**Background**

Regional parcel depots unload vans onto a wide conveyor, where parcels travel side by side and touching. The label scanner downstream needs them one behind another, with gaps. People now do this by hand. We want a vision-guided parcel singulator, a conveyor line that does it without them. A conveyor builder with a general fabrication shop will make 30 lines a year.

**Goals**

- Turn a bulk flow into single file: 4,500 parcels an hour at 350 × 200 mm, with gaps of 300 mm. Larger parcels may run slower.
- Handle parcels from 150 × 150 mm to 600 × 700 × 500 mm, up to 30 kg.
- One fitter changes a failed drive of the separating section in 20 minutes. No drive unit that has to be changed weighs more than 15 kg.
- Works cost of at most €60,000 a line, without the control cabinet.

**Constraints**

- Parcels arrive from the right, square to the line, on a conveyor with 950 mm between its guides. They leave on one with 724 mm between its guides. Both convey at 800 mm above the floor.
- Floor space is 7.5 m along the line and 3.0 m across it, including the last metre of the infeed.
- Everything enters through a door 2.0 m wide and 2.6 m high.
- The supply is 400 V three-phase, with 14 kW for the whole line. The cabinet stands apart.
- It runs indoors for two shifts a day, in cardboard dust, on an uneven concrete floor.
- There are emergency stops on both long sides. No drive belt or in-running gap may be open to a hand in normal use.

# The design

### What the parcels ask for

The heaviest parcel presses with 30 × 9.81 = 294 N, and it may stand on a single driven surface. If it slides on a bed at a friction of 0.3, that costs 88 N. A surface that grips at 0.7 can accelerate it with another 206 N. Each separating drive must therefore give 294 N for a moment and 88 N for long.

At the other end, a 150 mm parcel must never fall between supports. It always lies on at least two rows of rollers or wheels if these are less than 75 mm apart.

### Separate by speed, not by sending parcels round again

A simple line would throw out parcels that lie side by side and return them on a loop. A return conveyor 0.95 m wide beside a line that already takes 2.55 m with its infeed makes 3.5 m, and there are only 3.0 m.

So the parcels are pulled apart in one pass. They cross a side feed, an entry deck, a spreader, a matrix of short belts under cameras, an aligning deck and a roller discharge. The working width is 1,200 mm.

### Twenty-four belts and their power

The matrix has six lanes of 200 mm and four rows of 400 mm, each belt with its own 400 W servo. Rated shaft power is 24 × 400 W for the servos, 10 × 140 W for the decks and 7 × 80 W for the motor rollers, or 11.6 kW. A fifth row would make 14.0 kW and leave nothing for losses and controls. Servos of 750 W would take 18 kW by themselves.

A toothed belt of 20 to 70 teeth gears the servo down 3.5 to 1. At 3,000 rpm the 50 mm drive roller runs at 2.2 m/s. Its rated 4.3 N m gives 172 N at the belt and its peak of 12.9 N m gives 516 N, which covers both load cases.

The flat belt must pass that peak. It wraps the rubber-lagged roller by 198°. At 500 N a strand and a friction of 0.35 it passes 1,000 × (3.35 − 1) / (3.35 + 1) = 540 N. Two jack screws push a tension roller through a yoke to set this.

### A module that one person lifts

Servo, rollers and belt sit between two side plates as one module. Plates of 6 mm aluminium weigh 3.1 kg, rollers and axles 4.0, the servo 1.3, the pulleys 0.8 and the rest about 3, which makes 12 kg. Steel plates would add 6 kg and break the 15 kg limit.

Two dowels locate the module. Two screws hold it from above, under the lane strip on its right. With the strip and those screws off it lifts straight out, and its cables hang in a loop long enough to unplug it then. Bearings are sealed and greased for life, because of the dust.

Five cross beams of 80 × 60 × 5 tube carry the modules. The middle one takes about 720 N of modules and 294 N of parcel over 1,280 mm. That gives about 11 MPa at its middle, with the holes there taken off.

### Opening the flow before the cameras

The spreader has two halves, and each half has a slow belt at 0.6 m/s followed by a fast one at 1 m/s. Cartons 350 mm long that touch on the first belt leave the second with gaps of 350 × 1 / 0.6 − 350 = 233 mm. The halves take turns, which staggers neighbours.

The belts are elastic polyurethane on galvanised pans. Stretched by 1.5 %, they need no take-up.

### Bringing parcels to the middle in one metre

A 150 mm parcel at the edge has its centre 525 mm from the middle. Rollers skewed by 15° would need 525 / tan 15° = 1.96 m to bring it in, and the line would grow from 6.7 to 7.65 m. Wheels turned by 45° need 525 mm. The aligning deck is therefore 1,010 mm long, with 360 rubber wheels at a pitch of 55 mm. They steer inward, but stand straight in the middle of the exit and in the whole last row.

Driving each wheel would break the cost aim. At 45° the wheels of a grid diagonal share one axis, so each diagonal, and each half of a straight row, is one stock 20 mm roller with wheels bonded on. Both decks together have 94 such rollers. Ten drum motors turn 91 of them through 4 mm round belts, and three lone wheels in the end rows idle. A drum's 3.9 N m gives 3.9 / 0.042 × 16 / 20 = 74 N at the wheels, and a 30 kg parcel rolls with about 15 N.

The entry deck uses the same wheels and the same kinds of roller and drum, with a wheel on every second place. Its right half steers 45° to the left, which spreads the infeed over both spreader halves. Its plates end less than 5 mm from the last feed roller, so that no finger is drawn in.

### What 30 lines a year pay for

Covers, channels, plates and combs are cut by laser and folded where needed, without tools of their own. Stands are sawn square tube, welded and powder coated. The gantry is slotted aluminium profile, sawn, drilled and screwed. Only the deck wheel, at 549 × 30 = 16,470 a year, pays for a mould. Conveyor rollers, drums, servos, pulleys and belts are bought.

### Cameras, cables and the door

Two stereo cameras look down from 1,370 mm above the belts, which is 870 mm above the tallest parcel. The gantry is 2,303 mm high with its caps and 1,540 mm wide, so it passes the door upright. The line splits into the gantry and six conveyor sections, which slotted bars join under the stands. M16 feet level them.

Servo power and encoder cables run in separate trays to a connector panel under the matrix. Troughs carry the cables of the other sections there.

### Building and reaching it

1. Weld the frames, then drill and ream the matrix beams in the welded frame.
2. Build each module on its drive side plate. Slip the belt on slack, close the module and stretch the belt.
3. Weld each deck's ribs, combs and hangers. Fit drums, rollers and round belts, then screw this grid between the sides.
4. Set the sections end to end on site and lower the gantry over the matrix. That lift needs about 3.3 m of headroom, which the buyer has still to confirm. Then join the sections with the slotted bars.

The drums are reached through a hatch in each deck's floor.

### Check against the brief

- **4,500 an hour:** to be tested. Steered wheels at 1.75 m/s advance a parcel at 1.24 m/s, and a 650 mm pitch then allows 6,850. Parcels over 500 mm wide must cross the aligning deck much more slowly, and may take about 5 s there.
- **Parcel range:** missed for a parcel lying 700 mm across, otherwise to be tested at both ends. A 150 mm parcel can briefly rest on two wheels of the entry deck and rock 3 mm onto the plate. A 600 mm one can lie on both spreader halves, which must then run together. The discharge leaves 722 mm between its liners, so a large parcel must arrive nearly straight. It also stands 20 mm left of the line's middle, which puts its right liner at 361 − 20 = 341 mm. A centred parcel 700 mm across reaches 350 mm and strikes the guide's end, so the discharge must move to the middle.
- **30 kg:** met by the matrix drives, missed on the spreader and the entry deck, to be tested elsewhere. The spreader has no reserve. Its slow belts pull about 115 N, and two such parcels at a friction of 0.2 need 118 N. The fast belts pull 1.8 / 0.026 = 69 N, enough for one such parcel at 59 N but not for two short ones. Each of the four belts needs a second motor roller in place of its idle end roller, which doubles the pull to 230 N and 138 N; the two 48 V branches then have six and five drivers of 4 A, and their fuses and plug contacts of 16 A must be checked for peaks of 24 A and 20 A. On the entry deck a small parcel can stand on a single diagonal roller, up to 826 mm long. At 30 kg this sags by about 4 mm, and the parcel drags on the plate. The empty places between the long diagonals must get rollers too. A 150 mm parcel then stands on at least three, of which none takes more than about half its weight or sags by more than about 2 mm, but this takes more wheels, rollers and round belts.
- **Drive change:** weight met, at about 12 kg for the heaviest unit. The 20 minutes are to be tested, with the filler strips named below in place.
- **Interfaces:** met at 950 and 800 mm. Missed at the discharge, where two 1 mm liners leave 722 of the 724 mm; its channels must stand 2 mm further apart.
- **Floor space:** met, at 6.70 × 2.55 m.
- **Door:** met, at 1.54 × 2.30 m for the gantry.
- **14 kW:** not shown. Rated shaft power is 11.6 kW, or 11.9 kW with the four added motor rollers. Within 14 kW that needs 85 % efficiency from supply to shaft, which small servos with drives and a transformer rarely reach. The draw over a real load cycle must be worked out, the drives' joint power capped to suit, and the electrical draw measured.
- **Dust, two shifts:** sealed bearings throughout; their life is to be tested.
- **Uneven floor:** met by 28 levelling feet, which can lower the line by 10 mm and raise it by 35 mm.
- **Emergency stops:** met, with two on each side, on the gantry posts.
- **No open drives:** missed. The ribbed belts between feed rollers and between discharge rollers can be reached by a finger. They need a cover. The in-running gaps at the belts' ends, about 4 to 7 mm, are in part wide enough to draw in a finger. So are those between the deck wheels and their windows, which narrow from 11 to 7 mm through the plate. Filler strips must bring the belts' ends below the 5 mm kept at the feed roller, and come off from above where they reach over a module, so that it still lifts out. Windows of 36 mm instead of 44 put the plate's edge √(18² + 17²) − 20 = 4.8 mm from the wheel. Both are then to be tested.
- **€60,000:** not costed yet; all parts and work must be priced before release. Shared drums, stock rollers and sheet without tools serve it.

Grip between cardboard and wheels is assumed at 0.4 to 0.7, so the deck speeds are set at commissioning. Long folded channels have to be deburred by hand before coating. A hand that leans hard on the middle of an entry plate can press it onto the rollers 3 mm below, and with windows of 36 mm it touches the wheels after about 2 mm. The plate must be stiffened or propped there.

None of the changes named above is made yet, and all of them hold up the release.

design.py (build123d, millimetres) builds the pieces and their assembly, and ends with product, the parts list, where each made piece names the folder of its shop programs. Part 1 of 4:

FILE: design.py
"""Vision-guided parcel singulator. Cartons travel toward -y: side feed, entry deck, spreader, belt matrix, aligning deck, discharge."""

import math
from collections import defaultdict

from build123d import *


# ---------------------------------------------------------------- sizes: the line
TOP = 800  # conveying height
HALF = 655  # half the width of the housings
DECK_L, MATRIX_L, SPREADER_L = 1010, 1600, 2140
MATRIX_Y = DECK_L  # near end of each zone; the aligning deck begins at 0
SPREADER_Y = MATRIX_Y + MATRIX_L
ENTRY_Y = SPREADER_Y + SPREADER_L
THIN, THICK = 2, 3  # sheet for covers and for channels; the inside radius of a bend is the thickness
CLEAR = {3: 3.4, 4: 4.5, 5: 5.5, 6: 6.6, 8: 9, 12: 13.5}  # ISO 273 clearance holes
PITCH = {3: 0.5, 4: 0.7, 5: 0.8, 6: 1, 8: 1.25, 12: 1.75, 16: 2}  # ISO 261 coarse threads
ACCESS = {6: 12}  # holes in the near wall of a tube, through which a cap screw passes to the far one
RIVET_NUT = {6: (9, 15, 6), 8: (11, 17, 7)}  # flush blind rivet nuts for walls of 0.5 to 3: hole, length, start of the thread
LONG_NECK = 3  # those for walls of 3 to 5.5 are so much longer
SINK = 2.24  # ISO 10642 head, times the thread
HOUSING_Z, CHANNEL_Z = 475, 717  # undersides of the housings and of the roller channels
WALL = 5  # sheet of the housings' sides
LEDGE = 70  # their lower flange
PARCEL_KG = 30  # heaviest parcel
CARTONS = {"Large carton": (350, 200, 125), "Small carton": (280, 170, 120)}
TAPE = (60, 0.2)
CARTON_RUNS = [  # each carton as it arrives, and its place in the single file
    ("Large", (33, 320), (0, -790)), ("Large", (-100, 640), (0, -430)), ("Small", (-198, 1035), (0, -70)), ("Large", (125, 1265), (0, 290)),
    ("Small", (-335, 1570), (-130, 650)), ("Large", (200, 1628), (200, 1010)), ("Small", (238, 2035), (238, 1370)),
    ("Large", (-245, 2568), (-245, 1730)), ("Large", (294, 3193), (345, 2090)), ("Large", (-228, 3261), (-285, 2450))]

# ---------------------------------------------------------------- sizes: stands
TUBE, TUBE_WALL, BEAM_WALL = 50, 3, 4
FOOT_PLATE, FOOT_PLATE_T, FOOT_PLATE_Z = 60, 20, 60
FOOT_D, FOOT_H, FOOT_STUD = 80, 35, 80  # M16 levelling foot
TIE_Z = 200
LINE_SPAN = 1240  # between the middles of a stand's legs, and of its bolts
DECK_STANDS, MATRIX_STANDS, SPREADER_STANDS, DISCHARGE_STANDS = (-440, 440), (-700, 700), (-850, 850), (-340, 340)  # from each zone's middle
FEED_STANDS = (-410, 200)
LINK, LINK_SLOT, LINK_X, FEED_LINK_X, FEED_LINKS = (40, 6), (155, 370), 300, 500, (-260, 260)  # slotted bars under the ties join the zones and set their gaps

# ---------------------------------------------------------------- sizes: matrix module, as (y, z) from the middle of its belt's top
LANES, LANE = 6, 200
ROWS, ROW = 4, 400
MODULE_H = 260
MODULE_L = ROW - 4
INNER, SIDE_T = 168, 6  # room between the side plates and their thickness
BELT_W, BELT_T = 155, 2
IDLER_D, IDLER_BORE, IDLER_L, CROWN = 32, 22, 158, (0.3, 30)  # crown: fall and length of each end's taper
DRIVE_D, LAGGING_T, DRIVE_L = 50, 3, 158
B6000, B6002 = (10, 26, 8), (15, 32, 9)  # ISO 15 ball bearings: bore, outside, width
SHAFT_FIT, BORE_FIT = 0.012, 0.012  # interference of the ground seats of rings that turn, m5 and N6
SEAT_PLAY, END_PLAY, LEAD_IN = 0.03, 0.6, 0.8  # a ring that stands slips into its side plate; the end play outlasts a sawn spacer; chamfer of seats and axle ends
SEAT_DEPTH, POCKET_DEPTH = 5, 4  # bearing seats, and axle pockets of the drive side plate; in the free one the pockets go through
AXLE_D, AXLE_L = 12, INNER + 2 * POCKET_DEPTH
PIN_D, PIN_PLAY = 10, 0.04  # axle ends in their pockets
NOSES = [(s * (MODULE_L / 2 - BELT_T - IDLER_D / 2), -BELT_T - IDLER_D / 2) for s in (1, -1)]
DRIVE_AT = (-90, -170)
# Two jack screws stretch the belt by 0.4 %, to 500 N a strand. With 198 degrees of wrap it passes 540 N, driving or braking; the servo's peak is 516 N.
TENSION_AT, TENSION_TRAVEL = (-95, -105), 20  # the travel takes up 34 of the belt's length
YOKE_W, YOKE_BAR, YOKE_REACH = INNER - 2 * END_PLAY, (15, 40), 36  # the yoke that pushes the tension roller; reach: from the axle to its back
YOKE_GAP, YOKE_BACK = IDLER_L + 2, 16  # room between its forks, and the depth of its back
JACK_XS, JACK_L, DOG = (-58, 58), 60, (5.5, 4)  # ISO 4028 M8 jack screws and their dog points
BEARING_X = INNER / 2 + SEAT_DEPTH  # outer face of the fixed drive bearing
FLOATING_X = END_PLAY - BEARING_X  # and of the floating one
SPACER = 20  # square bar
BED_L, BED_LIP, BED_TAB = 324, 24, 9.7  # slider bed; the lips at its ends have tabs that stand in the side plates
BED_TABS = [(s * (BED_L - THIN) / 2, BED_TAB / 2 - BED_LIP - BELT_T) for s in (1, -1)]
FOOT_Y, DOWEL_X, DOWEL_MOUTH = 180, -50, 14  # the module's feet, and the funnel by which each finds its dowel
MODULE_FOOT_H, FOOT_SCREW_Z, TOE_H, TOE_X = 30, 22, 8, 99  # a foot's toe reaches under the lane strip and is screwed down from above
DOWEL_D, DOWEL_HOLE = 8, 7.97  # ISO 2338 m6 pin in a reamed hole
SPACERS = [(-32, TENSION_AT[1]), (0, -BELT_T - THIN - SPACER / 2)]  # one takes the jack screws, the other carries the bed
SIDE_SCREWS = [*SPACERS, *((y, FOOT_SCREW_Z - MODULE_H) for y in (-FOOT_Y, FOOT_Y))]
HAND_HOLE = (-30, -48, 140, 32)  # y, z, length and height of the window by which a module is lifted
SERVO, SERVO_L, SERVO_PILOT, SERVO_PCD, SERVO_SHAFT, SERVO_SHAFT_L = 60, 125, 50, 70, 14, 30  # 400 W servo, 60 mm flange
SERVO_PLUGS, SERVO_PLUG_H = (70, 108), 14  # power and encoder plug, behind the flange
MOTOR_PLATE, MOTOR_PLATE_T, MOTOR_SCREWS, MOTOR_SLIDE = (66, 96), 8, 76, 6
STAGE = dict(pitch=5, small=20, large=70, teeth=90, width=9, depth=2.1, line=0.57, back=1.2)  # high-torque 5M, 3.5 : 1; line: pitch line over the tips
PULLEY_FLANGE, PULLEY_FACE, PULLEY_HUB = 36, 14.5, 8  # stock pulleys for a 9 mm belt
JOURNAL_END = LANE - INNER / 2 - SIDE_T - 4  # shafts, pulleys and toes stay 4 clear of the next module
STAGE_X = JOURNAL_END - PULLEY_FACE / 2  # middle of the toothed belt, under the lane strip
KEY, KEY_X = (5, 16, 3, 2.3), 97.2  # DIN 6885 A: width and height, length, depth in the shaft, depth in the hub; 26 MPa rated on the steel hub

# ---------------------------------------------------------------- sizes: matrix frame
BORDER = 44  # top flange of a side
BEAM_W, BEAM_H, CROSS_WALL = 80, TOP - MODULE_H - HOUSING_Z - WALL, 5  # cross beams
BEAM_L = 2 * (HALF - 2 * WALL - 5)
STRIP_W, STRIP_T, STRIP_DROP = 16, 10, 1  # lane strips, a little under the belts
STRIP_POST, BEAM_YS = 12, (-760, -400, 0, 400, 760)  # the strips stand on posts in the middle of each beam
SKIRT_H, SKIRT_Z = 300, 320  # guard panels on the legs
TRAY_W, TRAY_H, TRAY_X, TRAY_Y = 200, 40, 130, (-720, 720)
END_GUARD_Z, END_GUARD_SCREWS = (HOUSING_Z, 785), (-450, 450)  # closes the matrix under the spreader
VENT = (200, 8)  # slots in the floors, too narrow for a finger

# ---------------------------------------------------------------- sizes: wheel decks, with y from a deck's middle
PLATES, PLATE_T, PLATE_TOP, PLATE_HALF = 6, 4, TOP - 3, 647
WHEEL_PITCH, WHEEL_X, WHEEL_COLUMNS, WHEEL_ROWS = 55, 35, 10, 3  # columns on each side of the keel, rows in a plate
PLATE_PITCH, PLATE_SEAT = WHEEL_ROWS * WHEEL_PITCH, PLATE_TOP - PLATE_T
STEER = 45  # a steered wheel's axis is the grid's diagonal, so that all wheels of a diagonal sit on one roller
EXIT_ROWS, EXIT_COLUMNS = 6, 6  # on the aligning deck these run straight, as does the whole last row
ENTRY_KEEL_X, MERGE_COLUMNS = 22, 11  # the entry deck's right field steers left, and runs on to within 75 of the feed's last roller
STAGGER = {"aligning deck": 1, "entry deck": 2}  # the slow entry deck has a wheel on every second place, 78 apart, under plates twice as wide
NIP_X = 661.5  # its plates end within 5 of that roller, so that no finger is drawn in
PLATE_SCREW_X, PLATE_SCREW_Y = 595, 27
WHEEL_D, WHEEL_W, WHEEL_TREAD_W, WHEEL_FACE_D = 40, 28, 13, 30  # a twin wheel of rubber with sloping shoulders, and a belt groove between its halves
WHEEL_Z = TOP - WHEEL_D / 2
WINDOW_D, EDGE_BREAK = 44, 0.3  # each wheel stands in a round window of its plate
CORD_D, CORD_STRETCH, CORD_GROOVE, WHEEL_ROOT_D = 4, 1.08, (2.8, 7.6), 28  # a round belt passes 20 N; its groove's floor and mouth
CORE_D, CORE_WALL, CORE_END, CORE_AXLE, CORE_COLLAR = 20, 1.5, 24, 8, 12  # the stock roller that wheels are bonded on; its end beyond the last one
AXLE_REACH, AXLE_PLAY, SLOT_PLAY = {0: 33, STEER: 45}, 0.5, 0.3  # its axle's tip beyond that wheel, and its play along and across
COMB_Z, COMB_FACE = 713, (WHEEL_PITCH - THICK) / 2  # the axles drop into the slots of upright combs: lower edge, and face from the nearest wheels
KEEL_GAP = 2 * (WHEEL_X - COMB_FACE - THICK)  # between the two middle combs
KEEL_BAR, KEEL_LUG_H, KEEL_LUG_YS = (10, 940, 8), 25, (-345, -15, 345)  # a bar, screwed on lugs in that gap, shuts the axles in and takes the plates' screws
KEEL_HEAD_ROOM, KEEL_SINK = 7.5, 4.5  # counterbores for its own screws
DECK_INNER = HALF - WALL
DECK_SIDE_L, DECK_LEDGE = DECK_L - 14, 75
RIB, RIBS, RIB_TOP, RIB_SCREWS = (20, 40), (-487, 0, 487), 743, (713, 733)  # three cross ribs carry the combs
DRUM_D, DRUM_Z, DRUM_AXLE, DRUM_FLATS, DRUM_GAP = 80, 530, 17, 13.5, 5  # a drum motor hangs under each zone of rollers, parallel to them
DRUMS = {  # (side, steering, column, row) of a point over each drum
    "aligning deck": [(-1, 0, 0, 3), *((side, -side * STEER, 8, row) for side in (-1, 1) for row in (2.5, 12.5))],
    "entry deck": [(-1, 0, 0, 4), (-1, 0, 0, 13), (1, -STEER, 5, 8.5), (1, -STEER, 2, 2.5), (1, -STEER, 8, 14.5)]}
HANGER, HANGER_TOP, HANGER_SCREWS, HANGER_CAP_T = (40, 10), 756, 28, 4  # a cap clamps the drum's axle in the fork of each hanger
MOTOR_BOX_AT, MOTOR_HOLES, LEAD_Z = (-200, 610), ((0, 630), (80, 590)), 692  # the drums' terminal box under the guard, the grommets of their leads and of its feed
COVER_LIP, COVER_FLANGE, COVER_SCREW_Y, COVER_SCREWS = 9.5, 28, 18, (500, 565, 765)
GUARD = dict(y=(-500, 430), z=(530, 690), depth=87, cut=(42, 24), screws=((-380, 610), (300, 610)))
DUCT = dict(y=(-500, 430), z=(637, 697), depth=42, screws=((-240, 667), (200, 667)))
DUCT_HOLE, DUCT_WAY = (270, 667), 32  # the drums' feed passes here
GUIDE_SCREWS, GUIDE_Z, BACK_LIP = (-420, -140, 140, 420), 754, 30
HATCH, HATCH_Y, HATCH_LAP = (1140, 720), 20, 40  # the drums are reached from below

# ---------------------------------------------------------------- sizes: roller zones
ROLLER_D, ROLLER_PITCH, ROLLER_AXLE = 50, 57, 12
ROLLER_Z = TOP - ROLLER_D / 2
AXLE_HEX, HEX_HOLE, AXLE_HOLE, AXLE_OUT, LEAD_OUT = 11, 11.5, 13.5, 10, 16  # sprung hexagon ends; a motor roller's is longer where its lead leaves
TORQUE_BLOCK, TORQUE_SCREWS = (52, 28, 10), 36  # a set screw clamps that end by its flats, without play
HEAD_D, RIBBED_W = 43, 4.7  # ISO 9982 PJ head of a roller, and its two-rib belts; their tracks, from the roller's end, leave a groove free between them
FLANGE = 40  # of the channels
GUIDE_TOP, SPREADER_TOP, GUIDE_LIP = TOP + 75, TOP + 105, 25  # guides of the entry deck and side feed, and of the spreader
SPREADER_W, SPINE_W = LANES * LANE, 40
CREEP, SLOW, FAST = (dict(rated=r, peak=p, speed=s) for r, p, s in ((3, 5.7, 1380), (1.8, 3.4, 2300), (1, 1.9, 4100)))  # 80 W motor rollers for 0.6, 1 and 1.8 m/s, limited to 4 A
SPREADER_SEAM, SPREADER_GAP, SPREADER_BELT_W = 735 - SPREADER_L / 2, 4, 564  # each half has a long slow belt and a short fast one; the step in speed pulls the cartons apart
SPREADER_BELTS = {"Near": (SPREADER_GAP - SPREADER_L / 2, SPREADER_SEAM - SPREADER_GAP / 2), "Far": (SPREADER_SEAM + SPREADER_GAP / 2, SPREADER_L / 2 - SPREADER_GAP)}
SPREADER_AXES = {name: (near + ROLLER_D / 2 + BELT_T, far - ROLLER_D / 2 - BELT_T) for name, (near, far) in SPREADER_BELTS.items()}  # motor roller and tail roller
PAN_END, PAN_FLANGES, PAN_SCREW_Z = 34, (20, 38), 776  # a belt's slider pan: from the rollers' axes, its end and side flanges, its screws
SPREADER = dict(width=(SPREADER_W - SPINE_W) / 2, roller=574, z=ROLLER_Z - BELT_T)
DISCHARGE = dict(width=724, zones=1, rollers=16, roller=714, z=ROLLER_Z, tracks=(3, 10), head=14, drive=FAST)  # length
FEED = dict(width=950, zones=2, rollers=10, roller=942, z=ROLLER_Z, tracks=(3, 10), head=14, drive=SLOW)  # length
DISCHARGE_L, DISCHARGE_X, DISCHARGE_TOP, DISCHARGE_LIP, FEED_L = 912, -20, TOP + 75, 36, 1120  # the discharge is a conveyor of its own, a little left of the line's middle
LINER_T, LINER_ZS, LINER_TAPER = 1, (TOP + 6, DISCHARGE_TOP - 2 * THICK), 140  # bright wear strips inside its guides
FEED_X = HALF + 8 + FEED_L / 2
SPREADER_FRAME_L = SPREADER_L - 2 * THIN - 2
CORNER_R, CORNER_SCREWS, CORNER_Z = 27, (20, 50), 836  # a rolled guide leads from the side feed's channel round into the spreader's
CARD, CARD_SCREWS, CARD_PLUGS, CARD_PLUG_H, CARD_Z = (86, 32, 20), 98, 28, 8, 744  # driver of a motor roller, outside on the channel
EYE, EYE_SCREWS, EYE_Z = (26, 34, 50), 22, TOP + 40  # through-beam sensor under the discharge's flanges
APRON, APRON_AT, APRON_SCREWS = (1060, 214), (10, 607), (540, 635)  # pale panel under the side feed
FEED_SKIRT_ZS, FEED_SKIRT_SCREWS = (68, 498), (290, 440)  # and the dark one under that
BRACE_Z, FUSE_BOX, FUSE_BOX_X, FUSE_BOX_SCREWS = 270, (175, 80, 57), 60, 195  # the motor rollers' fuse box stands on a brace of the side feed

# ---------------------------------------------------------------- sizes: gantry
POST, POST_X, POST_YS, GANTRY_H = 80, 730, (985, 2715), 2300  # height
POST_Z = FOOT_PLATE_Z + FOOT_PLATE_T
GROOVE = [(4.1, -1), (4.1, 4.5), (10, 4.5), (10, 6.5), (4.3, 12.2)]  # half of a T-slot 8, as (across, depth)
GROOVE_LIP, GROOVE_DEPTH, CELL, CORE = GROOVE[1][1], GROOVE[-1][1], 40, 6.8
CORE_THREAD, HEAD_ROOM = 25, 14  # M8 in the core bores; the screws' heads are sunk to the grooves' floor
SIDE_RAIL_L, LOW_RAIL_Z, TOP_RAIL_Z = POST_YS[1] - POST_YS[0] - POST, 855, 2200
BAR_L, BAR_H, BAR_CORES, HEADER_ZS = 2 * POST_X - POST, 60, 22, (1855, 2270)
HEADER_Z, HEADER_H = sum(HEADER_ZS) / 2, HEADER_ZS[1] - HEADER_ZS[0] - BAR_H
BATTEN, SILL_L = (15, 30), 600  # bars behind the header panel
HEADER_SIDE_SCREWS, HEADER_SILL_SCREWS, BATTEN_SCREWS = (-170, -75, 46), (-224, 224), (-120, 120)
CAMERA_RAILS = (-520, 280)  # from the gantry's middle
CAMERA, CAMERA_OFF, CAMERA_SCREWS = (124, 29, 50), 80, 95  # stereo camera with two M4 behind
LIGHT, LIGHT_SCREWS = (900, 36, 20), 930
TIE_BRACKET_Y, TIE_BRACKET_W = 2040, 80
STOP_BOX, STOP_Z, STOP_SCREWS, STOP_TRAVEL = (68, 53), 1200, ((-27, -CELL / 2), (27, CELL / 2)), 5  # emergency stops behind the posts
STOP_GLAND, STOP_WAY = 20, 11  # a stop's cable: its distance from the post, and its hole in the low rail

# ---------------------------------------------------------------- sizes: connector panel, on the far stand of the matrix
PANEL, PANEL_T, PANEL_Z, PANEL_SCREWS, EARTH_AT = (1160, 290), 4, 325, (1100, 250), (0, 346)
SOCKET_BOX, SOCKET_CUT, SOCKET_SCREWS, SOCKET_BACK = (140, 45, 28), (112, 35), (130, 32), 15  # heavy-duty connector, size 24B
SOCKETS = {"power": (-TRAY_X, 312), "decks": (-TRAY_X, 380), "encoders 1": (TRAY_X, 312), "encoders 2": (TRAY_X, 380), "signals": (400, 312), "data": (400, 380)}
BOX_XS, BOX_ZS, BOX_DEPTH, BOX_SCREWS = (-230, 490), (272, 418), 92, (-210, 265, 470)  # the terminal box shuts in the sockets' backs
GASKET, GASKET_GAP = (10, 3), 2  # foam tape under its rim, and what is left of it there
ENTRIES = {"Power": ((-TRAY_X, 312), [7] * 24), "Encoder": ((TRAY_X, 346), [6] * 24), "Deck": ((-TRAY_X, 380), [9, 9]),
           "Signal": ((400, 346), [8, 5, 5, 7, 7])}  # its entry plates, and the cables that each seals and grips
TROUGH_X, TROUGH_W, TROUGH_Z = 530, 80, 250  # troughs on the ties carry the other zones' cables to grommets in the matrix's ends
BOARD, BOARD_SCREWS, BOARD_AT, BOARD_LIFT = (140, 80, 1.6), (65, 70), (-420, 340), 10
BOARD_PLUGS = {"cabinet": (-40, 22), "sender": (0, 22), "receiver": (20, 22), "light 1": (38, 22), "light 2": (53, 22),
               "stop 1": (-45, -24), "stop 2": (-15, -24), "stop 3": (12, -24), "stop 4": (45, -24)}
HOOD, HOOD_SCREWS = (200, 130, 42), 170


# ================================================================ shapes that several pieces share
UP, DOWN = (Align.CENTER, Align.CENTER, Align.MIN), (Align.CENTER, Align.CENTER, Align.MAX)


def polar(radius, degrees, about=(0, 0)):
    return about[0] + radius * math.cos(math.radians(degrees)), about[1] + radius * math.sin(math.radians(degrees))


def spaced(count, pitch, middle=0):
    return [middle + pitch * (k - (count - 1) / 2) for k in range(count)]


def outline(points, plane=Plane.XY, radius=0):
    """A polygon on a plane, with its corners rounded to the radius."""
    turning = sum(a[0] * b[1] - a[1] * b[0] for a, b in zip(points, [*points[1:], points[0]]))
    with BuildSketch(plane) as sketch:
        Polygon(*(points if turning > 0 else points[::-1]), align=None)
        if radius:
            fillet(sketch.vertices(), radius)
    return sketch.sketch


def half_section(points):
    """The (radius, z) section of a piece that is revolved about z."""
    return outline(points, Plane.XZ)


def both_ends(points):
    """A (radius, z) section given for z > 0, with its mirror image."""
    return [*points, *((r, -z) for r, z in points[::-1])]


def circles(spots, d, plane=Plane.XY):
    with BuildSketch(plane) as sketch:
        with Locations(*spots):
            Circle(d / 2)
    return sketch.sketch


def folded(points, t, plane=Plane.XY):
    """The section of a sheet with square bends. The points run along one face; the metal lies on their left."""
    corners = [Vector(*p) for p in points]
    lefts = [(b - a).normalized().rotate(Axis.Z, 90) for a, b in zip(corners, corners[1:])]
    others = [p + n * t for p, n in zip(corners, [lefts[0], *(a + b for a, b in zip(lefts, lefts[1:])), lefts[-1]])]
    with BuildSketch(plane) as sketch:
        Polygon(*corners, *others[::-1], align=None)
        for p, q, before, after in zip(corners[1:], others[1:], lefts, lefts[1:]):
            outside, inside = (p, q) if before.cross(after).Z > 0 else (q, p)
            fillet(sketch.vertices().sort_by_distance(inside)[0], t)
            fillet(sketch.vertices().sort_by_distance(outside)[0], 2 * t)
    return sketch.sketch


def corners(xs, ys, inset=0):
    (x0, x1), (y0, y1) = xs, ys
    return [(x0 + inset, y0 + inset), (x1 - inset, y0 + inset), (x1 - inset, y1 - inset), (x0 + inset, y1 - inset)]


def tray(points, heights, t=THIN, relief=0):
    """A sheet on z = 0 whose flat has these corners, anticlockwise; each edge is folded up to its height, or stays flat at 0."""
    with BuildPart() as sheet:
        extrude(outline(points), t)
        for a, b, height in zip(points, [*points[1:], points[0]], heights):
            if height:
                edge = Vector(*b) - Vector(*a)
                end = Plane((*b, 0), x_dir=edge.rotate(Axis.Z, -90), z_dir=-edge).offset(relief)
                extrude(folded([(-0.5, 0), (2 * t, 0), (2 * t, height)], t, end), edge.length - 2 * relief)
    return sheet.part


def tap_hole(d, depth):
    """A blind thread below z = 0; its tap drill goes three pitches deeper."""
    r, deep = round(d - PITCH[d] + 0.01, 1) / 2, depth + 3 * PITCH[d]
    with BuildPart() as hole:
        revolve(half_section([(0, 0), (d / 2, 0), (d / 2, -depth), (r, -depth), (r, -deep), (0, -deep - 0.6 * r)]))
    return hole.part


def tapped(d, depth, *mouths):
    return [mouth * tap_hole(d, depth) for mouth in mouths]


def runs(wheels, grow=0):
    """The straight runs (from, to, heading) of a belt that goes anticlockwise round wheels (u, v, r); r < 0 presses on its back."""
    found = []
    for (u, v, r), (u2, v2, r2) in zip(wheels, [*wheels[1:], wheels[0]]):
        heading = math.degrees(math.atan2(v2 - v, u2 - u) + math.asin((r - r2) / math.dist((u, v), (u2, v2))))
        found.append((polar(r + grow, heading - 90, (u, v)), polar(r2 + grow, heading - 90, (u2, v2)), heading))
    return found


def loop(wheels, grow=0):
    """The area inside such a belt, grown by so much."""
    straights = runs(wheels, grow)
    with BuildLine() as line:
        for (start, end, heading), (onward, _, _) in zip(straights, [*straights[1:], straights[0]]):
            Line(start, end)
            TangentArc(end, onward, tangent=polar(1, heading))
    return Face(line.wire())


def flat_belt(wheels, width):
    with BuildPart() as belt:
        extrude(loop(wheels, BELT_T), width / 2, both=True)
        extrude(loop(wheels), width / 2, both=True, mode=Mode.SUBTRACT)
    return belt.part


def pitch_radius(stage, which):
    return stage[which] * stage["pitch"] / (2 * math.pi)


def centres(stage):
    """The distance between the pulleys at which the stage's belt is taut."""
    r1, r2 = pitch_radius(stage, "large"), pitch_radius(stage, "small")
    free = stage["teeth"] * stage["pitch"] - math.pi * (r1 + r2)
    return (free + math.sqrt(free**2 - 8 * (r1 - r2) ** 2)) / 4


def stage_slope(stage):
    return math.degrees(math.asin((pitch_radius(stage, "large") - pitch_radius(stage, "small")) / centres(stage)))


def on_stage(stage, s, h):
    """The point h outside the pitch line, s along it from the far side of the large pulley (at the origin; the small one lies on +x)."""
    r1, r2, c, slope = pitch_radius(stage, "large"), pitch_radius(stage, "small"), centres(stage), stage_slope(stage)
    wrap, run = r1 * math.radians(90 + slope), c * math.cos(math.radians(slope))
    if s < wrap:
        return polar(r1 + h, 180 - math.degrees(s / r1))
    if s < wrap + run:
        return polar(s - wrap, -slope, polar(r1 + h, 90 - slope))
    return polar(r2 + h, 90 - slope - math.degrees((s - wrap - run) / r2), (c, 0))


def toothed_belt(stage):
    pitch, land, tip = stage["pitch"], 0.05 - stage["line"], 0.15 - stage["line"] - stage["depth"]
    tooth = [(-0.3, land), (-0.15, tip), (0.15, tip), (0.3, land)]  # straight flanks
    half = [on_stage(stage, (k + 0.5 + u) * pitch, h) for k in range(stage["teeth"] // 2) for u, h in tooth]
    wheels = [(0, 0, pitch_radius(stage, "large")), (centres(stage), 0, pitch_radius(stage, "small"))]
    with BuildPart() as belt:
        extrude(loop(wheels, stage["back"]), stage["width"] / 2, both=True)
        extrude(outline(both_ends(half), Plane.XY.offset(-stage["width"])), 2 * stage["width"], mode=Mode.SUBTRACT)
    return belt.part


def pulley_teeth(stage, which, plane):
    count, tip = stage[which], pitch_radius(stage, which) - stage["line"]
    gap = [(-0.34, tip), (-0.19, tip - stage["depth"]), (0.19, tip - stage["depth"]), (0.34, tip)]  # straight flanks
    return outline([polar(r, (k + 0.5 + u) * 360 / count) for k in range(count) for u, r in gap], plane)


def keyed_bore(d, width, depth, plane=Plane.XY):
    """A DIN 6885 bore, or a shaft with its key, toward +x."""
    with BuildSketch(plane) as sketch:
        Circle(d / 2)
        Rectangle(d / 2 + depth, width, align=(Align.MIN, Align.CENTER))
    return sketch.sketch


def hexagon(across, z):
    with BuildSketch(Plane.XY.offset(z)) as sketch:
        RegularPolygon(across / 2, 6, major_radius=False)
    return sketch.sketch


# ================================================================ standard parts
SOCKET = {3: 2, 4: 2.5, 5: 3, 6: 4, 8: 5}  # keys of button and countersunk heads
CAP_HEAD = {3: (5.5, 2.5), 4: (7, 3), 5: (8.5, 4), 6: (10, 5), 8: (13, 6)}  # head, key
BUTTON_HEAD = {3: 5.7, 4: 7.6, 5: 9.5, 6: 10.5, 8: 14}
HEX_HEAD = {6: (10, 4), 8: (13, 5.3), 12: (18, 7.5)}  # across flats, height
NUT = {6: (10, 5.2), 8: (13, 6.8), 12: (18, 10.8), 16: (24, 14.8)}


def make_screw(standard, d, length):
    """ISO4762 cap, ISO7380 button, ISO10642 countersunk, ISO4017 hexagon or ISO4026 set screw; the shank points to -z."""
    with BuildPart() as screw:
        Cylinder(d / 2, length, align=DOWN)
        if standard == "ISO4762":
            Cylinder(CAP_HEAD[d][0] / 2, d, align=UP)
            extrude(hexagon(CAP_HEAD[d][1], d), -d / 2, mode=Mode.SUBTRACT)
        elif standard == "ISO7380":
            revolve(half_section([(0, 0), (BUTTON_HEAD[d] / 2, 0), (BUTTON_HEAD[d] / 2, 0.15 * d), (d / 2, 0.55 * d), (0, 0.55 * d)]))
            extrude(hexagon(SOCKET[d], 0.55 * d), -0.35 * d, mode=Mode.SUBTRACT)
        elif standard == "ISO10642":
            Cone(d / 2, SINK * d / 2, (SINK - 1) * d / 2, align=DOWN)
            extrude(hexagon(SOCKET[d], 0), -0.4 * d, mode=Mode.SUBTRACT)
        elif standard == "ISO4017":
            extrude(hexagon(HEX_HEAD[d][0], 0), HEX_HEAD[d][1])
        else:
            extrude(hexagon(d / 2, 0), -d / 2, mode=Mode.SUBTRACT)
    return screw.part


def make_nut(d):
    with BuildPart() as nut:
        extrude(hexagon(NUT[d][0], 0), NUT[d][1])
        Hole(d / 2)
    return nut.part


def make_standoff(d, length, stud):
    """Hexagon spacer on z = 0, with a stud below and a tapped hole above."""
    with BuildPart() as standoff:
        extrude(hexagon(CAP_HEAD[d][0], 0), length)
        Cylinder(d / 2, stud, align=DOWN)
        with Locations((0, 0, length)):
            Hole(d / 2, 2 * d)
    return standoff.part


def make_rivet_nut(d, neck=0):
    """Hangs from z = 0."""
    hole, length, start = RIVET_NUT[d]
    with BuildPart() as nut:
        Cylinder(hole / 2, length + neck, align=DOWN)  # without its knurl, its rim and the fold that setting raises behind the wall
        CounterBoreHole(d / 2, hole / 2 - 0.7, start + neck)
    return nut.part


def race(size):
    return size[0] + 0.32 * (size[1] - size[0])


def make_inner_ring(size):
    with BuildPart() as ring:
        Cylinder(race(size) / 2, size[2], align=UP)
        Hole(size[0] / 2)
    return ring.part


def make_outer_ring(size):
    """With the balls and seals."""
    with BuildPart() as ring:
        Cylinder(size[1] / 2, size[2], align=UP)
        Hole(race(size) / 2 + 0.05)
    return ring.part


def make_key(width, height, length):
    with BuildPart() as key:
        with BuildSketch(Plane.YZ):
            SlotOverall(length, width, rotation=90)
        extrude(amount=height)
    return key.part


# ================================================================ pieces: matrix module
SERVO_AT = (DRIVE_AT[0] + centres(STAGE), DRIVE_AT[1])
MOTOR_SLOTS = [(SERVO_AT[0], z) for z in spaced(2, MOTOR_SCREWS, SERVO_AT[1])]
SERVO_GRUB = -(PULLEY_FACE + PULLEY_HUB) / 2
PULLEY_THREAD = 22  # the set screw of the large pulley is reached through its teeth; its thread ends at this radius


def module_side(hand):
    """x and y are the module's y and z; z = 0 is the inner face, and the plate lies toward z = hand."""
    with BuildPart() as plate:
        with BuildSketch():
            with Locations((0, -(MODULE_H + BELT_T) / 2)):
                RectangleRounded(MODULE_L, MODULE_H - BELT_T, 5)
            with Locations(HAND_HOLE[:2]):
                SlotOverall(*HAND_HOLE[2:], mode=Mode.SUBTRACT)
            with Locations(DRIVE_AT):
                Circle(B6002[1] / 2 - 3, mode=Mode.SUBTRACT)
            if hand > 0:
                with Locations(SERVO_AT):  # the servo slides here to tighten its toothed belt
                    SlotCenterToCenter(MOTOR_SLIDE, PULLEY_FLANGE + 4, mode=Mode.SUBTRACT)
                with Locations(*MOTOR_SLOTS):
                    SlotCenterToCenter(MOTOR_SLIDE, CLEAR[6], mode=Mode.SUBTRACT)
                with Locations(*NOSES):  # the axles are screwed to this plate, and stay when the other comes off
                    Circle(CLEAR[5] / 2, mode=Mode.SUBTRACT)
                with Locations(TENSION_AT):
                    SlotCenterToCenter(TENSION_TRAVEL, CLEAR[5], mode=Mode.SUBTRACT)
                with Locations(*((y, -MODULE_H) for y in spaced(2, MODULE_L))):  # room for the toes
                    RectangleRounded(MODULE_L - 2 * FOOT_Y + SPACER + 4, 2 * TOE_H + 1, 2, mode=Mode.SUBTRACT)
        extrude(amount=hand * SIDE_T)
        blank = plate.edges()
        extrude(circles([DRIVE_AT], B6002[1] + SEAT_PLAY), hand * SEAT_DEPTH, mode=Mode.SUBTRACT)
        with BuildSketch():
            with Locations(*NOSES, *BED_TABS):
                Circle(PIN_D / 2)
            with Locations(TENSION_AT):
                SlotCenterToCenter(TENSION_TRAVEL, PIN_D)
        extrude(amount=POCKET_DEPTH if hand > 0 else -SIDE_T, mode=Mode.SUBTRACT)
        chamfer([edge for edge in plate.edges().filter_by_position(Axis.Z, -0.01, 0.01) if edge not in blank], LEAD_IN)
        with Locations(*(Plane((*at, hand * SIDE_T), z_dir=(0, 0, hand)) for at in SIDE_SCREWS)):
            CounterSinkHole(CLEAR[6] / 2, SINK * 3, counter_sink_angle=90)
    return plate.part


def make_drive_side_plate():
    return module_side(1)


def make_free_side_plate():
    return module_side(-1)


def bar_ends(z=0):
    """The threads by which a bar along x is screwed between the side plates."""
    return tapped(6, 13, *(Plane((s * INNER / 2, 0, z), z_dir=(s, 0, 0)) for s in (1, -1)))


def make_module_spacer():
    """Along x, with threads for the jack screws."""
    with BuildPart() as bar:
        Box(INNER, SPACER, SPACER)
        add(bar_ends(), mode=Mode.SUBTRACT)
        extrude(circles([(x, 0) for x in JACK_XS], 8, Plane.XZ), SPACER, both=True, mode=Mode.SUBTRACT)
    return bar.part


def make_module_foot():
    """Along x, on z = 0."""
    side = [(-INNER / 2, 0), (JOURNAL_END, 0), (JOURNAL_END, TOE_H), (INNER / 2, TOE_H), (INNER / 2, MODULE_FOOT_H), (-INNER / 2, MODULE_FOOT_H)]
    with BuildPart() as foot:
        extrude(outline(side, Plane.XZ), SPACER / 2, both=True)
        add(bar_ends(FOOT_SCREW_Z), mode=Mode.SUBTRACT)
        with Locations((TOE_X, 0)):
            Hole(CLEAR[6] / 2)
        with Locations(Plane((DOWEL_X, 0, 0), z_dir=(0, 0, -1))):
            CounterSinkHole(DOWEL_D / 2 + 0.25, DOWEL_MOUTH / 2, counter_sink_angle=90)
    return foot.part


def make_slider_bed():
    with BuildPart() as bed:
        extrude(folded([(BED_L / 2, -BED_LIP), (BED_L / 2, 0), (-BED_L / 2, 0), (-BED_L / 2, -BED_LIP)], THIN, Plane.YZ), BELT_W / 2, both=True)
        with Locations(*((0, y, -BED_LIP) for y, _ in BED_TABS)):
            Box(AXLE_L - 1, THIN, BED_TAB, align=UP)
            Box(YOKE_W, THIN, 3, align=DOWN)  # shoulders between the side plates
    return bed.part


def make_idler_roller():
    """Nose and tension roller; its ends taper, which keeps the belt on track."""
    r, end, seat = IDLER_D / 2, IDLER_L / 2, (B6000[1] - BORE_FIT) / 2
    section = [(r, end - CROWN[1]), (r - CROWN[0], end), (seat + 0.4, end), (seat, end - 0.4), (seat, end - B6000[2]), (IDLER_BORE / 2, end - B6000[2])]
    with BuildPart() as roller:
        revolve(half_section(both_ends(section)))
    return roller.part


def make_idler_axle():
    shoulder, tip = IDLER_L / 2 - B6000[2], (PIN_D - PIN_PLAY) / 2
    section = [(0, AXLE_L / 2), (tip - LEAD_IN, AXLE_L / 2), (tip, AXLE_L / 2 - LEAD_IN), (tip, shoulder), (AXLE_D / 2, shoulder)]
    with BuildPart() as axle:
        revolve(half_section(both_ends(section)))
        add(tapped(5, 10, Plane.XY.offset(AXLE_L / 2)), mode=Mode.SUBTRACT)
    return axle.part


def make_tension_yoke():
    """Along x, with its back on z = 0. Its forks push the tension roller's axle; the jack screws' points stand in its holes."""
    with BuildPart() as yoke:
        Box(YOKE_W, *YOKE_BAR, align=UP)
        with Locations((0, 0, YOKE_BACK)):
            Box(YOKE_GAP, *YOKE_BAR, align=UP, mode=Mode.SUBTRACT)
        with BuildSketch(Plane.YZ):
            SlotCenterPoint((0, YOKE_BAR[1]), (0, YOKE_REACH), PIN_D)
        extrude(amount=INNER, both=True, mode=Mode.SUBTRACT)
        with Locations(*((x, 0) for x in JACK_XS)):
            Hole(DOG[0] / 2 + 0.25)
    return yoke.part


def make_jack_screw():
    """Its shoulder is z = 0, and its point lies below."""
    with BuildPart() as screw:
        Cylinder(4, JACK_L - DOG[1], align=UP)
        Cylinder(DOG[0] / 2, DOG[1], align=DOWN)
        extrude(hexagon(4, JACK_L - DOG[1]), -4, mode=Mode.SUBTRACT)
    return screw.part


def make_drive_roller():
    core, r, collar = DRIVE_D / 2 - LAGGING_T, B6002[0] / 2, B6002[0] / 2 + 2

    def end(seat):
        return [(r + SHAFT_FIT / 2, seat - 0.5), (r + SHAFT_FIT / 2, seat - B6002[2]), (collar, seat - B6002[2]), (collar, DRIVE_L / 2), (core - 1, DRIVE_L / 2), (core, DRIVE_L / 2 - 1)]

    journal, floating = [(0, JOURNAL_END), (r - 0.4, JOURNAL_END), (r, JOURNAL_END - 0.4), (r, BEARING_X)], [(radius, -z) for radius, z in end(-FLOATING_X)[::-1]]
    with BuildPart() as roller:
        revolve(half_section([*journal, *end(BEARING_X), *floating, (r - 0.5, FLOATING_X), (0, FLOATING_X)]))
        with BuildSketch(Plane.YZ.offset(r - KEY[2])):
            with Locations((0, KEY_X)):
                SlotOverall(KEY[1], KEY[0], rotation=90)
        extrude(amount=KEY[0], mode=Mode.SUBTRACT)
    return roller.part


def make_lagging():
    with BuildPart() as sleeve:
        Cylinder(DRIVE_D / 2, DRIVE_L - 2)
        Hole(DRIVE_D / 2 - LAGGING_T)
    return sleeve.part


def make_motor_plate():
    with BuildPart() as plate:
        with BuildSketch():
            RectangleRounded(*MOTOR_PLATE, 5)
        extrude(amount=MOTOR_PLATE_T)
        Hole(SERVO_PILOT / 2)
        with PolarLocations(SERVO_PCD / 2, 4, 45):
            Hole(2.5)
        with GridLocations(0, MOTOR_SCREWS, 1, 2):
            Hole(3)
    return plate.part


def make_servo():
    """The flange's face is z = 0; the power and encoder plugs point to -y."""
    with BuildPart() as motor:
        with BuildSketch():
            RectangleRounded(SERVO, SERVO, 4)
            with PolarLocations(SERVO_PCD / 2, 4, 45):
                Circle(CLEAR[5] / 2, mode=Mode.SUBTRACT)
        extrude(amount=-SERVO_L)
        with BuildSketch(Plane.XY.offset(-7)):
            with GridLocations(SERVO, SERVO, 2, 2):
                RectangleRounded(21, 21, 4)
        extrude(amount=-SERVO_L, mode=Mode.SUBTRACT)
        Cylinder(SERVO_PILOT / 2 - 0.01, 3, align=UP)
        with Locations(*((0, -(SERVO + SERVO_PLUG_H) / 2, -z) for z in SERVO_PLUGS)):
            Box(22, SERVO_PLUG_H, 18)
        Cylinder(SERVO_SHAFT / 2 + 0.05, 80, mode=Mode.SUBTRACT)
    return motor.part


def make_servo_shaft():
    with BuildPart() as shaft:
        extrude(circles([(0, 0)], SERVO_SHAFT, Plane.XY.offset(-39.9)), 39.9 + SERVO_SHAFT_L)
        extrude(keyed_bore(SERVO_SHAFT, KEY[0], 2, Plane.XY.offset(7)), 20)
    return shaft.part


def make_servo_pulley():
    """Flanged, with a keyed hub; z = 0 is the middle of the teeth."""
    teeth = PULLEY_FACE / 2 - 1.5
    with BuildPart() as pulley:
        extrude(pulley_teeth(STAGE, "small", Plane.XY.offset(-teeth)), 2 * teeth)
        for s in (1, -1):
            extrude(circles([(0, 0)], PULLEY_FLANGE, Plane.XY.offset(s * teeth)), s * 1.5)
        extrude(circles([(0, 0)], 26, Plane.XY.offset(-PULLEY_FACE / 2)), -PULLEY_HUB)
        extrude(keyed_bore(SERVO_SHAFT, KEY[0], KEY[3]), SERVO_SHAFT_L, both=True, mode=Mode.SUBTRACT)
        extrude(circles([(0, SERVO_GRUB)], 4, Plane.XZ), 20, mode=Mode.SUBTRACT)
    return pulley.part


def make_roller_pulley():
    """Its boss bears on the bearing's inner ring, and its set screw on the key; z = 0 is the middle of the belt."""
    with BuildPart() as pulley:
        extrude(pulley_teeth(STAGE, "large", Plane.XY.offset(-PULLEY_FACE / 2)), PULLEY_FACE)
        extrude(circles([(0, 0)], 21), BEARING_X - STAGE_X)
        extrude(keyed_bore(B6002[0], KEY[0], KEY[3]), PULLEY_FACE, both=True, mode=Mode.SUBTRACT)
        with PolarLocations(32, 4, 45):
            Hole(15)
        extrude(circles([(0, 0)], 5, Plane.YZ), PULLEY_THREAD, mode=Mode.SUBTRACT)
        extrude(circles([(0, 0)], CLEAR[5], Plane.YZ.offset(PULLEY_THREAD)), 40, mode=Mode.SUBTRACT)
    return pulley.part


def make_module_belt():
    return flat_belt([*((*at, IDLER_D / 2) for at in NOSES), (*DRIVE_AT, DRIVE_D / 2), (*TENSION_AT, -IDLER_D / 2 - BELT_T)], BELT_W)


# ================================================================ pieces: stands
def tube(w, h, wall, length):
    """A hollow section along x, w along y and h along z."""
    with BuildPart() as bar:
        with BuildSketch(Plane.YZ):
            RectangleRounded(w, h, 1.5 * wall)
            RectangleRounded(w - 2 * wall, h - 2 * wall, 0.5 * wall, mode=Mode.SUBTRACT)
        extrude(amount=length / 2, both=True)
    return bar.part


def stand_span(zone):
    return zone["width"] + FLANGE


def leg_length(top):
    return top - TUBE - POST_Z


def leg(top, screws):
    """Along x. One wall has holes at these heights, for a panel's rivet nuts; they also vent the leg while it is welded."""
    with BuildPart() as bar:
        add(tube(TUBE, TUBE, TUBE_WALL, leg_length(top)))
        extrude(circles([(z - POST_Z - leg_length(top) / 2, 0) for z in screws], RIVET_NUT[6][0]), TUBE, mode=Mode.SUBTRACT)
    return bar.part


def stand_beam(span):
    with BuildPart() as bar:
        add(tube(TUBE, TUBE, BEAM_WALL, span + TUBE))
        extrude(circles([(x, 0) for x in spaced(2, span)], RIVET_NUT[8][0]), TUBE, mode=Mode.SUBTRACT)
        extrude(circles([(0, 0)], ACCESS[6]), -TUBE, mode=Mode.SUBTRACT)
        Hole(CLEAR[6] / 2)
    return bar.part


def stand_tie(span, above=(), below=()):
    """With holes for M6 rivet nuts in its upper wall, and for M8 in its lower one."""
    with BuildPart() as bar:
        add(tube(TUBE, TUBE, TUBE_WALL, span - TUBE))
        for xs, d, way in ((above, 6, TUBE), (below, 8, -TUBE)):
            if xs:
                extrude(circles([(x, 0) for x in xs], RIVET_NUT[d][0]), way, mode=Mode.SUBTRACT)
    return bar.part


SKIRT_SCREWS = (SKIRT_Z - 60, SKIRT_Z + 70)


def make_housing_leg():
    return leg(HOUSING_Z, SKIRT_SCREWS)


def make_channel_leg():
    return leg(CHANNEL_Z, (*FEED_SKIRT_SCREWS, *APRON_SCREWS))


def make_line_beam():
    return stand_beam(LINE_SPAN)


def make_line_tie():
    return stand_tie(LINE_SPAN, (-TROUGH_X, -TRAY_X, TRAY_X, TROUGH_X), (-LINK_X, LINK_X, FEED_LINK_X))


def with_panel_holes(bar):
    with BuildPart() as holed:
        add(bar)
        extrude(circles([(x, 0) for x in spaced(2, PANEL_SCREWS[0])], RIVET_NUT[6][0], Plane.XZ), TUBE, both=True, mode=Mode.SUBTRACT)
    return holed.part


def make_panel_beam():
    return with_panel_holes(make_line_beam())


def make_panel_tie():
    return with_panel_holes(make_line_tie())


def make_discharge_beam():
    return stand_beam(stand_span(DISCHARGE))


def make_discharge_tie():
    return stand_tie(stand_span(DISCHARGE), below=spaced(2, 2 * LINK_X, -DISCHARGE_X))


def make_feed_beam():
    return stand_beam(stand_span(FEED))


def make_feed_tie():
    return stand_tie(stand_span(FEED), below=FEED_LINKS)


def make_feed_brace():
    return stand_tie(FEED_STANDS[1] - FEED_STANDS[0], spaced(2, FUSE_BOX_SCREWS, FUSE_BOX_X - sum(FEED_STANDS) / 2))


def make_zone_link():
    with BuildPart() as link:
        with BuildSketch():
            with Locations((LINK_SLOT[1] / 2, 0)):
                RectangleRounded(LINK_SLOT[1] + LINK[0], LINK[0], 8)
            Circle(CLEAR[8] / 2, mode=Mode.SUBTRACT)
            SlotCenterPoint((sum(LINK_SLOT) / 2, 0), (LINK_SLOT[1], 0), CLEAR[8], mode=Mode.SUBTRACT)
        extrude(amount=-LINK[1])
    return link.part


def make_foot_plate():
    with BuildPart() as plate:
        Box(FOOT_PLATE, FOOT_PLATE, FOOT_PLATE_T, align=UP)
        Hole(8)
    return plate.part


def make_foot():
    with BuildPart() as foot:
        revolve(half_section([(0, 0), (FOOT_D / 2, 0), (FOOT_D / 2, 5), (15, 18), (8, 18), (8, FOOT_H + FOOT_STUD), (0, FOOT_H + FOOT_STUD)]))
        extrude(hexagon(NUT[16][0], FOOT_H), -9)
    return foot.part


def make_carton(size):
    with BuildPart() as carton:
        Box(*size, align=UP)
        fillet(carton.edges(), 3)
        with BuildSketch(Plane.XZ):  # tape over the flaps and down both ends
            with Locations((0, size[2] - TAPE[0] / 2)):
                RectangleRounded(size[0] + 2 * TAPE[1], TAPE[0] + 2 * TAPE[1], 3)
        extrude(amount=TAPE[0] / 2, both=True)
        with Locations((0, 0, size[2] / 2)):
            Box(*(v - 6 for v in size), mode=Mode.SUBTRACT)
        with Locations((0, 0, size[2])):  # where the flaps meet
            Box(size[0] + 1, 2, 2, mode=Mode.SUBTRACT)
    return carton.part


# ================================================================ pieces: matrix frame
def housing_side(top, lip, length):
    """The right side of a housing, along y about its middle: a channel whose flanges point inward."""
    with BuildPart() as side:
        extrude(folded([(HALF - LEDGE, HOUSING_Z), (HALF, HOUSING_Z), (HALF, top), (HALF - lip, top)], WALL, Plane.XZ), length / 2, both=True)
    return side.part


TIE_BRACKET_SCREWS = (700, 730)


def make_matrix_side():
    reach = TIE_BRACKET_Y - MATRIX_Y - MATRIX_L / 2
    with BuildPart() as side:
        add(housing_side(TOP - BELT_T, BORDER, MATRIX_L - 1))
        extrude(circles([(LINE_SPAN / 2, y) for y in MATRIX_STANDS], CLEAR[8]), HOUSING_Z + WALL, mode=Mode.SUBTRACT)
        extrude(circles([(LANES * LANE / 2, y) for y in BEAM_YS], ACCESS[6] + 2), HOUSING_Z + WALL, mode=Mode.SUBTRACT)
        extrude(circles([(y, z) for y in (-reach, reach) for z in TIE_BRACKET_SCREWS], RIVET_NUT[8][0], Plane.YZ), HALF, mode=Mode.SUBTRACT)
    return side.part


def make_cross_beam():
    """All its holes are drilled in one set-up of the welded frame."""
    feet = [(x, y) for x in spaced(LANES, LANE) for y in spaced(2, ROW - 2 * FOOT_Y)]
    posts = [(x, 0) for x in spaced(LANES + 1, LANE)]
    with BuildPart() as beam:
        add(tube(BEAM_W, BEAM_H, CROSS_WALL, BEAM_L))
        for d, spots in ((6, [(x + TOE_X, y) for x, y in feet]), (DOWEL_HOLE, [(x + DOWEL_X, y) for x, y in feet]), (CLEAR[6], posts)):
            extrude(circles(spots, d), BEAM_H, mode=Mode.SUBTRACT)
        extrude(circles(posts, ACCESS[6]), -BEAM_H, mode=Mode.SUBTRACT)
        extrude(circles([(x, 0) for x in END_GUARD_SCREWS], RIVET_NUT[6][0], Plane.XZ), -BEAM_W, mode=Mode.SUBTRACT)
    return beam.part


def make_dowel():
    with BuildPart() as pin:
        Cylinder(DOWEL_D / 2, 16, align=UP)
        chamfer(pin.edges().filter_by(GeomType.CIRCLE), 1)
    return pin.part

def make_strip_post():
    length = MODULE_H - STRIP_T - STRIP_DROP
    with BuildPart() as post:
        Box(STRIP_POST, STRIP_POST, length, align=DOWN)
        add([*tapped(5, 12, Plane.XY), *tapped(6, 13, Plane((0, 0, -length), z_dir=(0, 0, -1)))], mode=Mode.SUBTRACT)
    return post.part


def make_lane_strip():
    with BuildPart() as strip:
        Box(STRIP_W, MATRIX_L - 4, STRIP_T, align=DOWN)
        with Locations(*((0, y) for y in BEAM_YS)):
            CounterSinkHole(CLEAR[5] / 2, SINK * 2.5, counter_sink_angle=90)
    return strip.part


def make_skirt():
    """x and y are the line's y and z; its top and bottom edges are folded outward."""
    length = MATRIX_STANDS[1] - MATRIX_STANDS[0] + TUBE
    with BuildPart() as skirt:
        add(tray(corners((-length / 2, length / 2), spaced(2, SKIRT_H - 4 * THIN, SKIRT_Z)), (15, 0, 15, 0)))
        with Locations(*((y, z) for y in MATRIX_STANDS for z in SKIRT_SCREWS)):
            Hole(CLEAR[6] / 2)
    return skirt.part


def make_end_skirt():
    """Closes the matrix's near stand; x and y are the line's x and z."""
    with BuildPart() as skirt:
        with BuildSketch():
            RectangleRounded(*PANEL, 5)
            with GridLocations(*PANEL_SCREWS, 2, 2):
                Circle(CLEAR[6] / 2, mode=Mode.SUBTRACT)
            with Locations(*((x, TROUGH_Z - PANEL_Z) for x in (-TROUGH_X, TROUGH_X))):
                Circle(DUCT_WAY / 2, mode=Mode.SUBTRACT)
        extrude(amount=THIN)
    return skirt.part


END_GUARD_SPOTS = [(x, TOP - MODULE_H - BEAM_H / 2) for x in END_GUARD_SCREWS]


def make_end_guard():
    """As wide as the housing; x and y are the line's x and z."""
    with BuildPart() as guard:
        extrude(outline(corners(spaced(2, 2 * HALF), END_GUARD_Z), radius=5), THIN)
        with Locations(*END_GUARD_SPOTS):
            Hole(CLEAR[6] / 2)
    return guard.part


def make_matrix_floor():
    """The right half of the guard under the modules. It lies on the stands' ties; its slots let cooling air in."""
    reach, end = (LINE_SPAN + TUBE) / 2 - 2, MATRIX_STANDS[1] + TUBE / 2 - 4
    with BuildPart() as floor:
        with BuildSketch():
            add(outline(corners((1, reach), (-end, end))))
            with Locations(*((LINE_SPAN / 2, y) for y in MATRIX_STANDS)):
                RectangleRounded(TUBE + 10, TUBE + 10, 5, mode=Mode.SUBTRACT)
            with Locations(*((x, y) for x in (TRAY_X, TROUGH_X) for y in MATRIX_STANDS)):
                Circle(CLEAR[6] / 2, mode=Mode.SUBTRACT)
            with Locations((380, 0)), GridLocations(0, 50, 1, 25):
                SlotOverall(*VENT, mode=Mode.SUBTRACT)
        extrude(amount=THIN)
    return floor.part


def cable_way(width, ends, stands):
    with BuildPart() as way:
        add(tray(corners(spaced(2, width - 4 * THIN), ends), (0, TRAY_H, 0, TRAY_H)))
        with Locations(*((0, y) for y in stands)):
            Hole(CLEAR[6] / 2)
        with GridLocations(40, 200, width // 40, int(ends[1] - ends[0]) // 200):  # slots for the ties that grip the cables
            Box(4, 10, THIN, align=UP, mode=Mode.SUBTRACT)
    return way.part


def make_cable_tray():
    return cable_way(TRAY_W, TRAY_Y, MATRIX_STANDS)


def make_deck_trough():
    return cable_way(TROUGH_W, spaced(2, DECK_L - 40), DECK_STANDS)


def make_spreader_trough():
    return cable_way(TROUGH_W, spaced(2, SPREADER_L - 40), SPREADER_STANDS)


# ================================================================ pieces: wheel decks
ROW_YS = spaced(PLATES * WHEEL_ROWS, WHEEL_PITCH)
PLATE_SCREW_YS = [y + s * PLATE_SCREW_Y for y in spaced(PLATES, PLATE_PITCH) for s in (-1, 1)]
RIB_SPOTS = [(y, z) for y in RIBS for z in RIB_SCREWS]
COVER_SPOTS = [(s * (DECK_L / 2 - COVER_SCREW_Y), z) for s in (-1, 1) for z in COVER_SCREWS]
HATCH_SPOTS = [(x, y) for x in spaced(2, HATCH[0] - HATCH_LAP) for y in spaced(2, HATCH[1] - HATCH_LAP, HATCH_Y)]
MOTOR_BOX_SPOTS = [(y, MOTOR_BOX_AT[1]) for y in spaced(2, FUSE_BOX_SCREWS, MOTOR_BOX_AT[0])]
KEEL_X = {"aligning deck": 0, "entry deck": ENTRY_KEEL_X}


def column_x(deck, side, column):
    """Columns count outward from the keel, on the left (side = -1) or right."""
    return KEEL_X[deck] + side * (WHEEL_X + WHEEL_PITCH * column)


def steering(deck, side, column, row):
    """Degrees by which that wheel is turned; a positive turn sends a carton to the right."""
    straight = side < 0 if deck == "entry deck" else row == 0 or row < EXIT_ROWS and column < EXIT_COLUMNS
    return 0 if straight else -side * STEER


def wheel_rollers(deck):
    """(steering, places, wheels) of each row or diagonal, the straight ones first. Its places on the grid are (x, row), from the keel outward; wheels are those that have one."""
    found, onward = [], {}
    for side in (-1, 1):
        for column in range(MERGE_COLUMNS if (deck, side) == ("entry deck", 1) else WHEEL_COLUMNS):
            for row in range(len(ROW_YS)):
                steer = steering(deck, side, column, row)
                places, wheels = onward.pop((side, column, row, steer), ([], []))
                if not places:
                    found.append((steer, places, wheels))
                places.append((column_x(deck, side, column), row))
                if (column + row + (side < 0)) % STAGGER[deck] == 0:
                    wheels.append(places[-1])
                onward[side, column + 1, row - bool(steer), steer] = places, wheels
    return sorted(found, key=lambda roller: abs(roller[0]))


def roller_middle(places):
    return sum((Vector(x, ROW_YS[row]) for x, row in places), Vector()) / len(places)


def comb_lines():
    """For each comb its deck, and the middle line (from, to) of each copy."""
    half, keel, end = THICK / 2, (KEEL_GAP + THICK) / 2, ROW_YS[-1] + WHEEL_PITCH / 2
    step_x, side_x, feed_x = (WHEEL_X + WHEEL_PITCH * (columns - 0.5) for columns in (EXIT_COLUMNS, WHEEL_COLUMNS, MERGE_COLUMNS))
    corner_y, cross_y = (ROW_YS[row] - WHEEL_PITCH / 2 for row in (1, EXIT_ROWS))

    def along(x, way=1):
        return (x, -way * (end + half)), (x, way * (end + half))

    def mirrored(line):
        return "aligning deck", [[(s * x, y) for x, y in line] for s in (1, -1)]

    def entry(*lines):
        return "entry deck", [[(ENTRY_KEEL_X + x, y) for x, y in line] for line in lines]

    return {"Keel comb": mirrored(along(keel)), "Side comb": mirrored(along(side_x)),
            "Step comb": mirrored([(step_x, -end - half), (step_x, WHEEL_PITCH / 2)]),
            "Cross comb": mirrored([(keel + half, cross_y), (step_x - half, cross_y)]),
            "Corner comb": mirrored([(step_x + half, corner_y), (side_x - half, corner_y)]),
            "End comb": mirrored([(keel + half, end), (side_x - half, end)]),
            "Straight comb": entry(along(-keel), along(-side_x)), "Merge comb": entry(along(keel), along(feed_x, -1)),
            "Merge end comb": entry([(keel + half, end), (feed_x - half, end)], [(feed_x - half, -end), (keel + half, -end)])}


COMBS = comb_lines()
EDGE_BAR_X = column_x("entry deck", 1, MERGE_COLUMNS - 1) + WHEEL_X  # toward the side feed a second keel bar takes the plates' screws
SCREW_XS = {"aligning deck": spaced(3, PLATE_SCREW_X), "entry deck": [-PLATE_SCREW_X, ENTRY_KEEL_X, EDGE_BAR_X]}


def plate_ys(deck):
    return spaced(PLATES // STAGGER[deck], PLATE_PITCH * STAGGER[deck])


def windows(deck):
    return sorted((x, ROW_YS[row] - plate_ys(deck)[0]) for *_, wheels in wheel_rollers(deck) for x, row in wheels if row < WHEEL_ROWS * STAGGER[deck])


def plate_screws(deck):
    return [(x, y + s * PLATE_SCREW_Y) for x in SCREW_XS[deck] for y in spaced(STAGGER[deck], PLATE_PITCH) for s in (-1, 1)]


def deck_plate(deck, right):
    with BuildPart() as plate:
        with Locations(((right - PLATE_HALF) / 2, 0)):
            Box(right + PLATE_HALF, PLATE_PITCH * STAGGER[deck] - 1.5, PLATE_T, align=DOWN)
        with Locations(*windows(deck)):
            Hole(WINDOW_D / 2)
        with Locations(*plate_screws(deck)):
            CounterSinkHole(CLEAR[4] / 2, SINK * 2, counter_sink_angle=90)
    return plate.part


def make_deck_plate():
    return deck_plate("aligning deck", PLATE_HALF)


def make_entry_plate():
    return deck_plate("entry deck", NIP_X)


def make_deck_wheel():
    r, face, (floor, mouth) = WHEEL_D / 2, WHEEL_W / 2, (width / 2 for width in CORD_GROOVE)
    with BuildPart() as wheel:
        revolve(half_section(both_ends([(CORE_D / 2, face), (WHEEL_FACE_D / 2, face), (r, WHEEL_TREAD_W / 2), (r, mouth), (WHEEL_ROOT_D / 2, floor)])))
    return wheel.part


def wheel_span(count, steer):
    return (count - 1) * WHEEL_PITCH / math.cos(math.radians(steer))


def make_core_tube(count, steer):
    """The tube of a light conveyor roller over so many places of the grid, with a sealed ball bearing in each end."""
    r, bore, end = CORE_D / 2, CORE_AXLE / 2 + 0.05, wheel_span(count, steer) / 2 + CORE_END
    with BuildPart() as roller:
        revolve(half_section(both_ends([(r, end), (bore, end), (bore, end - 10), (r - CORE_WALL, end - 10)])))
    return roller.part


def make_core_axle(count, steer):
    """It stands still in the combs; its collars keep the tube off them."""
    r, collar, last, turn = CORE_AXLE / 2, CORE_COLLAR / 2, wheel_span(count, steer) / 2, math.radians(steer)
    end, face, tip = last + CORE_END + 0.1, last + COMB_FACE / math.cos(turn) - collar * math.tan(turn) - AXLE_PLAY, last + AXLE_REACH[steer]
    with BuildPart() as axle:
        revolve(half_section(both_ends([(0, tip), (r - 1.5, tip), (r, tip - 1.5), (r, face), (collar, face), (collar, end), (r, end)])))
    return axle.part


def cord_wheels(reach):
    return [(0, 0, (WHEEL_ROOT_D + CORD_D) / 2), (math.hypot(WHEEL_Z - DRUM_Z, reach), 0, (DRUM_D + CORD_D) / 2)]
